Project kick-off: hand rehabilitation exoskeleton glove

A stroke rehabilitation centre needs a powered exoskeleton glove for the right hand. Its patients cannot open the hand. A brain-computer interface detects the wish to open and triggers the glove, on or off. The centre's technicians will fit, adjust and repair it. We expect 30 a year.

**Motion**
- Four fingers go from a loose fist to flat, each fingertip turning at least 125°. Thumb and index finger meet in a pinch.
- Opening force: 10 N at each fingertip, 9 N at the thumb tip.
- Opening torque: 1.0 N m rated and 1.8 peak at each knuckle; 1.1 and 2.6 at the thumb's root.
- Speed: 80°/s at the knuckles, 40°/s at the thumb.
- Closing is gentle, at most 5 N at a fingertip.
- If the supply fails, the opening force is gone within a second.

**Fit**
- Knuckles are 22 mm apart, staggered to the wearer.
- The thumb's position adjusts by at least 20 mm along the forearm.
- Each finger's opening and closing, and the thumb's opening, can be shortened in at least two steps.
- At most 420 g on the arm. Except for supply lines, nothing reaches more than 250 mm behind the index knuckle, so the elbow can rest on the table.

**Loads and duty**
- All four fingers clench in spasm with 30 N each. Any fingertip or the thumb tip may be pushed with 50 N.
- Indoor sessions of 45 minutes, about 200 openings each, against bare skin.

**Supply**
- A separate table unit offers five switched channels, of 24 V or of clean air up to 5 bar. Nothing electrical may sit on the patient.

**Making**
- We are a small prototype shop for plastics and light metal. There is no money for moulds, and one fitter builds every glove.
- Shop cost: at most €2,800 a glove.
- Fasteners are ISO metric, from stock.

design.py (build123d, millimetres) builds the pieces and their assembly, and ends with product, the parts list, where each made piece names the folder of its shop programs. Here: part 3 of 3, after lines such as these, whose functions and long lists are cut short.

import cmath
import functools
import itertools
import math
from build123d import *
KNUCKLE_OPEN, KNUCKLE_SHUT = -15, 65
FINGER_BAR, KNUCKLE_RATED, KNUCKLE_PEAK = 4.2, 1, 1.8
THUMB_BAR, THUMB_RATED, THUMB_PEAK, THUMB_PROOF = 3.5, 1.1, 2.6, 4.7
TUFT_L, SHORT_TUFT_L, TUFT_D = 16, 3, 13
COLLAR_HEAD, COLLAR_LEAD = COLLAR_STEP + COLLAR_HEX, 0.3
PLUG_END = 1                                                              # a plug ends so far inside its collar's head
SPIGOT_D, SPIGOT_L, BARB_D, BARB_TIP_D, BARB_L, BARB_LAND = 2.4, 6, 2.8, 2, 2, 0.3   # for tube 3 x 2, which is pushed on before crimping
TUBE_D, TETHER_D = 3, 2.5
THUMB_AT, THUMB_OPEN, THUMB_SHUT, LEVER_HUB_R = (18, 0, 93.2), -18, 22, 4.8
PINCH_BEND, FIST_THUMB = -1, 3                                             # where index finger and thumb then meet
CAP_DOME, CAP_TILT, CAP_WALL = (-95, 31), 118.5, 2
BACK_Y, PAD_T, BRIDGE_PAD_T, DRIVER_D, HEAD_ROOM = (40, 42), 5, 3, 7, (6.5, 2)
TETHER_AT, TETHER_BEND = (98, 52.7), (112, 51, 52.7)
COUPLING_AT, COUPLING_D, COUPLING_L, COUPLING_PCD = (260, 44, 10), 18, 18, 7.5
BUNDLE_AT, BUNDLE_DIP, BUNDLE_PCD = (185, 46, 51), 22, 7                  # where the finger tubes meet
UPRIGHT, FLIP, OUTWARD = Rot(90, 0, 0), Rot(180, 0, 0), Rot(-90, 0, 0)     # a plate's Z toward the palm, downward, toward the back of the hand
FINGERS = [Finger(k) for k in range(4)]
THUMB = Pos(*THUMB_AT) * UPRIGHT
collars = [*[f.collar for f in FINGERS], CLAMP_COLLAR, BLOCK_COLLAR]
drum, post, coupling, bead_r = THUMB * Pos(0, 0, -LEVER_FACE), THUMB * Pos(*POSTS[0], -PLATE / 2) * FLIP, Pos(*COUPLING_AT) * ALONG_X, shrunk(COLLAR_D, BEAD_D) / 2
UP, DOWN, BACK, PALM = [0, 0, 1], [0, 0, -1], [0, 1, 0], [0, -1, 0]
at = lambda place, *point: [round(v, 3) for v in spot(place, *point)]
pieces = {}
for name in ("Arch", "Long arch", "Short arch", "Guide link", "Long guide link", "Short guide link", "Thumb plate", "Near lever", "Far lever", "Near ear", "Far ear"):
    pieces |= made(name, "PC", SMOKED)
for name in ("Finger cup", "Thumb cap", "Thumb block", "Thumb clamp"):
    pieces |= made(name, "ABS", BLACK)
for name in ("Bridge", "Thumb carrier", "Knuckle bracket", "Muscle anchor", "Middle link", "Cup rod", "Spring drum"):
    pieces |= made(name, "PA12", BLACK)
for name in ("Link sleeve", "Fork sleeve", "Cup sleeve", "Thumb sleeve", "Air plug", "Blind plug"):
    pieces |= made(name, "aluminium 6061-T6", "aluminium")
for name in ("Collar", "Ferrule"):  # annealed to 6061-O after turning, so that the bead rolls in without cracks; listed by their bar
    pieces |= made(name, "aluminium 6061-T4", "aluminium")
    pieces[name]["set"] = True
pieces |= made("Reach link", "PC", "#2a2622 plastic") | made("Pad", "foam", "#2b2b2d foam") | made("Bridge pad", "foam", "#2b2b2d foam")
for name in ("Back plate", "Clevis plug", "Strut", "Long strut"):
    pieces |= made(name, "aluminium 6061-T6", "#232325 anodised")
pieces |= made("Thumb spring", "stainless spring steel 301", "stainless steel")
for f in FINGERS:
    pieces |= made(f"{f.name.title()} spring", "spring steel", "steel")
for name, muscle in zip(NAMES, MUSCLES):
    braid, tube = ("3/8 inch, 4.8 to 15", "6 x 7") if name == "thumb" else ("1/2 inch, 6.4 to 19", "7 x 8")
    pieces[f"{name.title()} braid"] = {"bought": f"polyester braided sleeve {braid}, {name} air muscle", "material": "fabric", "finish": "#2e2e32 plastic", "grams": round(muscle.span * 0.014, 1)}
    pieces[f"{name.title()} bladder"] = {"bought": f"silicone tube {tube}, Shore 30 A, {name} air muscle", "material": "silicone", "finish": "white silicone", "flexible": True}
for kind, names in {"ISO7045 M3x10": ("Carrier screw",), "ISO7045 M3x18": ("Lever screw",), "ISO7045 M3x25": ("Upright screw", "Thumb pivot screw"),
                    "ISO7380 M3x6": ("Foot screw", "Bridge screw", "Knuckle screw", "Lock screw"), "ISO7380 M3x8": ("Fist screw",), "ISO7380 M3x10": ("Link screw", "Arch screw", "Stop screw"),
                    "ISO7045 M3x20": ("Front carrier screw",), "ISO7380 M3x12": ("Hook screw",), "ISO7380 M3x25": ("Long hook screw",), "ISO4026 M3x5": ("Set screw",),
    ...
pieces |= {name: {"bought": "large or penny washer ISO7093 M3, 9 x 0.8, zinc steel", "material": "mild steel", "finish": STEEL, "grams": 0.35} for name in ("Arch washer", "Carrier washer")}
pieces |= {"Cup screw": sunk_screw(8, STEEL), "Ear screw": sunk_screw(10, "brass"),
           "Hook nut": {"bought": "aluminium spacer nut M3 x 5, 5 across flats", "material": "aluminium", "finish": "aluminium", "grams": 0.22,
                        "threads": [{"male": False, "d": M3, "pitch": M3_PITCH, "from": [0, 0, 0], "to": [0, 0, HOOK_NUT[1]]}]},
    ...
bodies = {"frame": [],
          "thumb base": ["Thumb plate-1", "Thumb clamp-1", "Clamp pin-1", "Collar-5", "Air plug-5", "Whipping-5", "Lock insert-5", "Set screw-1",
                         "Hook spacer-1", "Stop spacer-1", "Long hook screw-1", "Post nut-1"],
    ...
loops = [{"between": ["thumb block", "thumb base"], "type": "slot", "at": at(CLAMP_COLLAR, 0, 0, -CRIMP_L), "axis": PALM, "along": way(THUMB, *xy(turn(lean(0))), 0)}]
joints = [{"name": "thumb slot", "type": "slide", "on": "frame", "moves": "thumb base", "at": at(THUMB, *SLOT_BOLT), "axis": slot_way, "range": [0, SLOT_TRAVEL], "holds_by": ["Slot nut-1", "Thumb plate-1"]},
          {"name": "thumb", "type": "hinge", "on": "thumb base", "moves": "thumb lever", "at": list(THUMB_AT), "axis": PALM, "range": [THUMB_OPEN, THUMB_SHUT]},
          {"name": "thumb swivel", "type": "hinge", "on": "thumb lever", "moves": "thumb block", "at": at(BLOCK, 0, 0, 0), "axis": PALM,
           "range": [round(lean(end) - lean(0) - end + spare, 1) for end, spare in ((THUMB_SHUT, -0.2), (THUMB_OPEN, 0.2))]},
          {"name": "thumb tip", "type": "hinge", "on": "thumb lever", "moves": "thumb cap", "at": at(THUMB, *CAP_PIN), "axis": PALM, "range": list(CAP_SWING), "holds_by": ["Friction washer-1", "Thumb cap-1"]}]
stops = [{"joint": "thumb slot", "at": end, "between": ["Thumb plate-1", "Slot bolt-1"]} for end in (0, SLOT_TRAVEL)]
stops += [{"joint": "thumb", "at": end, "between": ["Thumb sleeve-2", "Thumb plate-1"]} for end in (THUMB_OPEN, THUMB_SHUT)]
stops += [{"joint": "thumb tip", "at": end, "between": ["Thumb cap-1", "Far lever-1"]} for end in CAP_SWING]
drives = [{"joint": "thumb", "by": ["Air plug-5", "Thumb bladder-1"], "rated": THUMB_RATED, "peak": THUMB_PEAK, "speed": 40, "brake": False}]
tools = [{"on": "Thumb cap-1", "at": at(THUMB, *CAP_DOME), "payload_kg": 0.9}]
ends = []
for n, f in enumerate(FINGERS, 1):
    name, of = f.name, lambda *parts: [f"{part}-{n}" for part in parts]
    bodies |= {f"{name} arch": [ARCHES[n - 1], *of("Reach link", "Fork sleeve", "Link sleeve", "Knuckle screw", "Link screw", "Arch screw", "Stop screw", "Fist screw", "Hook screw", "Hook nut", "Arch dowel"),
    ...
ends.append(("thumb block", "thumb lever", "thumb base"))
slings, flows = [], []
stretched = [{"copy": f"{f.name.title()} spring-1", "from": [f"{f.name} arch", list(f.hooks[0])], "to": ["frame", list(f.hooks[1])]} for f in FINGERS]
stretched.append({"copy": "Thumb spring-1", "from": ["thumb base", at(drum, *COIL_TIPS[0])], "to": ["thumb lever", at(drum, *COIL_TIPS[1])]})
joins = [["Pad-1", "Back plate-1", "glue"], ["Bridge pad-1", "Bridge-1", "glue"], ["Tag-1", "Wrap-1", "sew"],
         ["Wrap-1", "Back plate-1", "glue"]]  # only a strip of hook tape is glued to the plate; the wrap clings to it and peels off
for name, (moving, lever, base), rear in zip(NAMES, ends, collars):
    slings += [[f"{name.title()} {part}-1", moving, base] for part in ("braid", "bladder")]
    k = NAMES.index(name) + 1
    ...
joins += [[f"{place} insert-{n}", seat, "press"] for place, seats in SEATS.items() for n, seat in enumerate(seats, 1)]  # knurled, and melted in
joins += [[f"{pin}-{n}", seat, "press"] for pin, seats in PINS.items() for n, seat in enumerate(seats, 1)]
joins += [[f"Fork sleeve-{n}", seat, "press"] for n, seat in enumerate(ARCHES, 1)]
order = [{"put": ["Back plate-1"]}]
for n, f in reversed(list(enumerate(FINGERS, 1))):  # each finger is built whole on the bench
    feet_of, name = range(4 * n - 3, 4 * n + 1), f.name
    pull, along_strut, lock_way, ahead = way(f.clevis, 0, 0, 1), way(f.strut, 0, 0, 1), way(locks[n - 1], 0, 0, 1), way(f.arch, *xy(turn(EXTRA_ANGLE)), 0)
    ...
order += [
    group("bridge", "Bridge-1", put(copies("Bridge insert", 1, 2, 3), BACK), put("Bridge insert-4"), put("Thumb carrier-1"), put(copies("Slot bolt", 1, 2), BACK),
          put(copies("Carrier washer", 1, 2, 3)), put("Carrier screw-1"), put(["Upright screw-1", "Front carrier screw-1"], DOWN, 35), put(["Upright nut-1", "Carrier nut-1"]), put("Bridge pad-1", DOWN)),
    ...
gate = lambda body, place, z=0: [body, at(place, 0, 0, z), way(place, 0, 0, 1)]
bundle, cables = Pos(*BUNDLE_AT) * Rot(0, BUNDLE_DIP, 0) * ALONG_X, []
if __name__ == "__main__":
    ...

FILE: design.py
    for (*_, base), plug, k in zip(ends, collars, (1, 4, 2, 3, 0)):
        place = lambda frame, pcd: frame * Rot(0, 0, 72 * k) * Pos(pcd / 2, 0, 0)
        through = [gate(base, plug, PLUG_END + SPIGOT_L), gate(base, plug, COLLAR_HEAD + TUFT_L - 3), *([gate("frame", place(bundle, BUNDLE_PCD))] if k else []), gate("frame", place(coupling, COUPLING_PCD))]
        cables.append({"d": TUBE_D, "finish": "#f1ece4 plastic", "through": through})
    # A cord, knotted under the back plate and shorter than the tubes, takes any pull on the coupling
    tether = Pos(TETHER_AT[0], BACK_Y[0], TETHER_AT[1]) * OUTWARD
    cables.append({"d": TETHER_D, "finish": "black fabric", "through": [gate("frame", tether), gate("frame", tether, BACK_Y[1] - BACK_Y[0]), ["frame", list(TETHER_BEND), [1, 0, 0]], gate("frame", coupling)]})

    def hand(index, others, thumb, tip):
        """The joints at those angles of the fingers' arches, the thumb's lever and its cap."""
        return {f"{f.name} knuckle": (others if k else index) - f.bend for k, f in enumerate(FINGERS)} | {"thumb": thumb, "thumb tip": tip}

    spec = {"grams": 420, "flows": flows,
            "loads": [{"joint": "index knuckle", "newton_metres": KNUCKLE_PEAK}, {"joint": "thumb", "newton_metres": THUMB_PROOF}, {"in": "Index bladder-1", "bar": FINGER_BAR},
                      {"on": "Thumb cap-1", "newtons": 50, "way": UP, "at": at(THUMB, *CAP_DOME)}, {"on": "Finger cup-1", "newtons": 50, "way": BACK, "at": at(FINGERS[0].cup, -18, -8, 0)}]}
    fist, flat, pinch = hand(KNUCKLE_SHUT, KNUCKLE_SHUT, FIST_THUMB, 10), hand(KNUCKLE_OPEN, KNUCKLE_OPEN, THUMB_OPEN, 0), hand(PINCH_BEND, KNUCKLE_OPEN, THUMB_SHUT, 0)
    product = {"name": "Hand rehabilitation exoskeleton with air muscles", "yearly": 30, "pieces": pieces, "bodies": bodies, "joins": joins, "joints": joints, "stops": stops, "loops": loops,
               "springs": stretched, "slings": slings, "cables": cables, "drives": drives, "tools": tools, "order": order, "spec": spec,
               "stands": False, "mounted": ["Pad-1"],  # worn: the wrap holds the pad on the wearer's arm
               "show": [{"move": move, "seconds": seconds} for move, seconds in ((fist, 1.2), (flat, 1.2), (pinch, 1.1), (flat, 1.1), (fist, 1.2), (flat, 1.2))]}
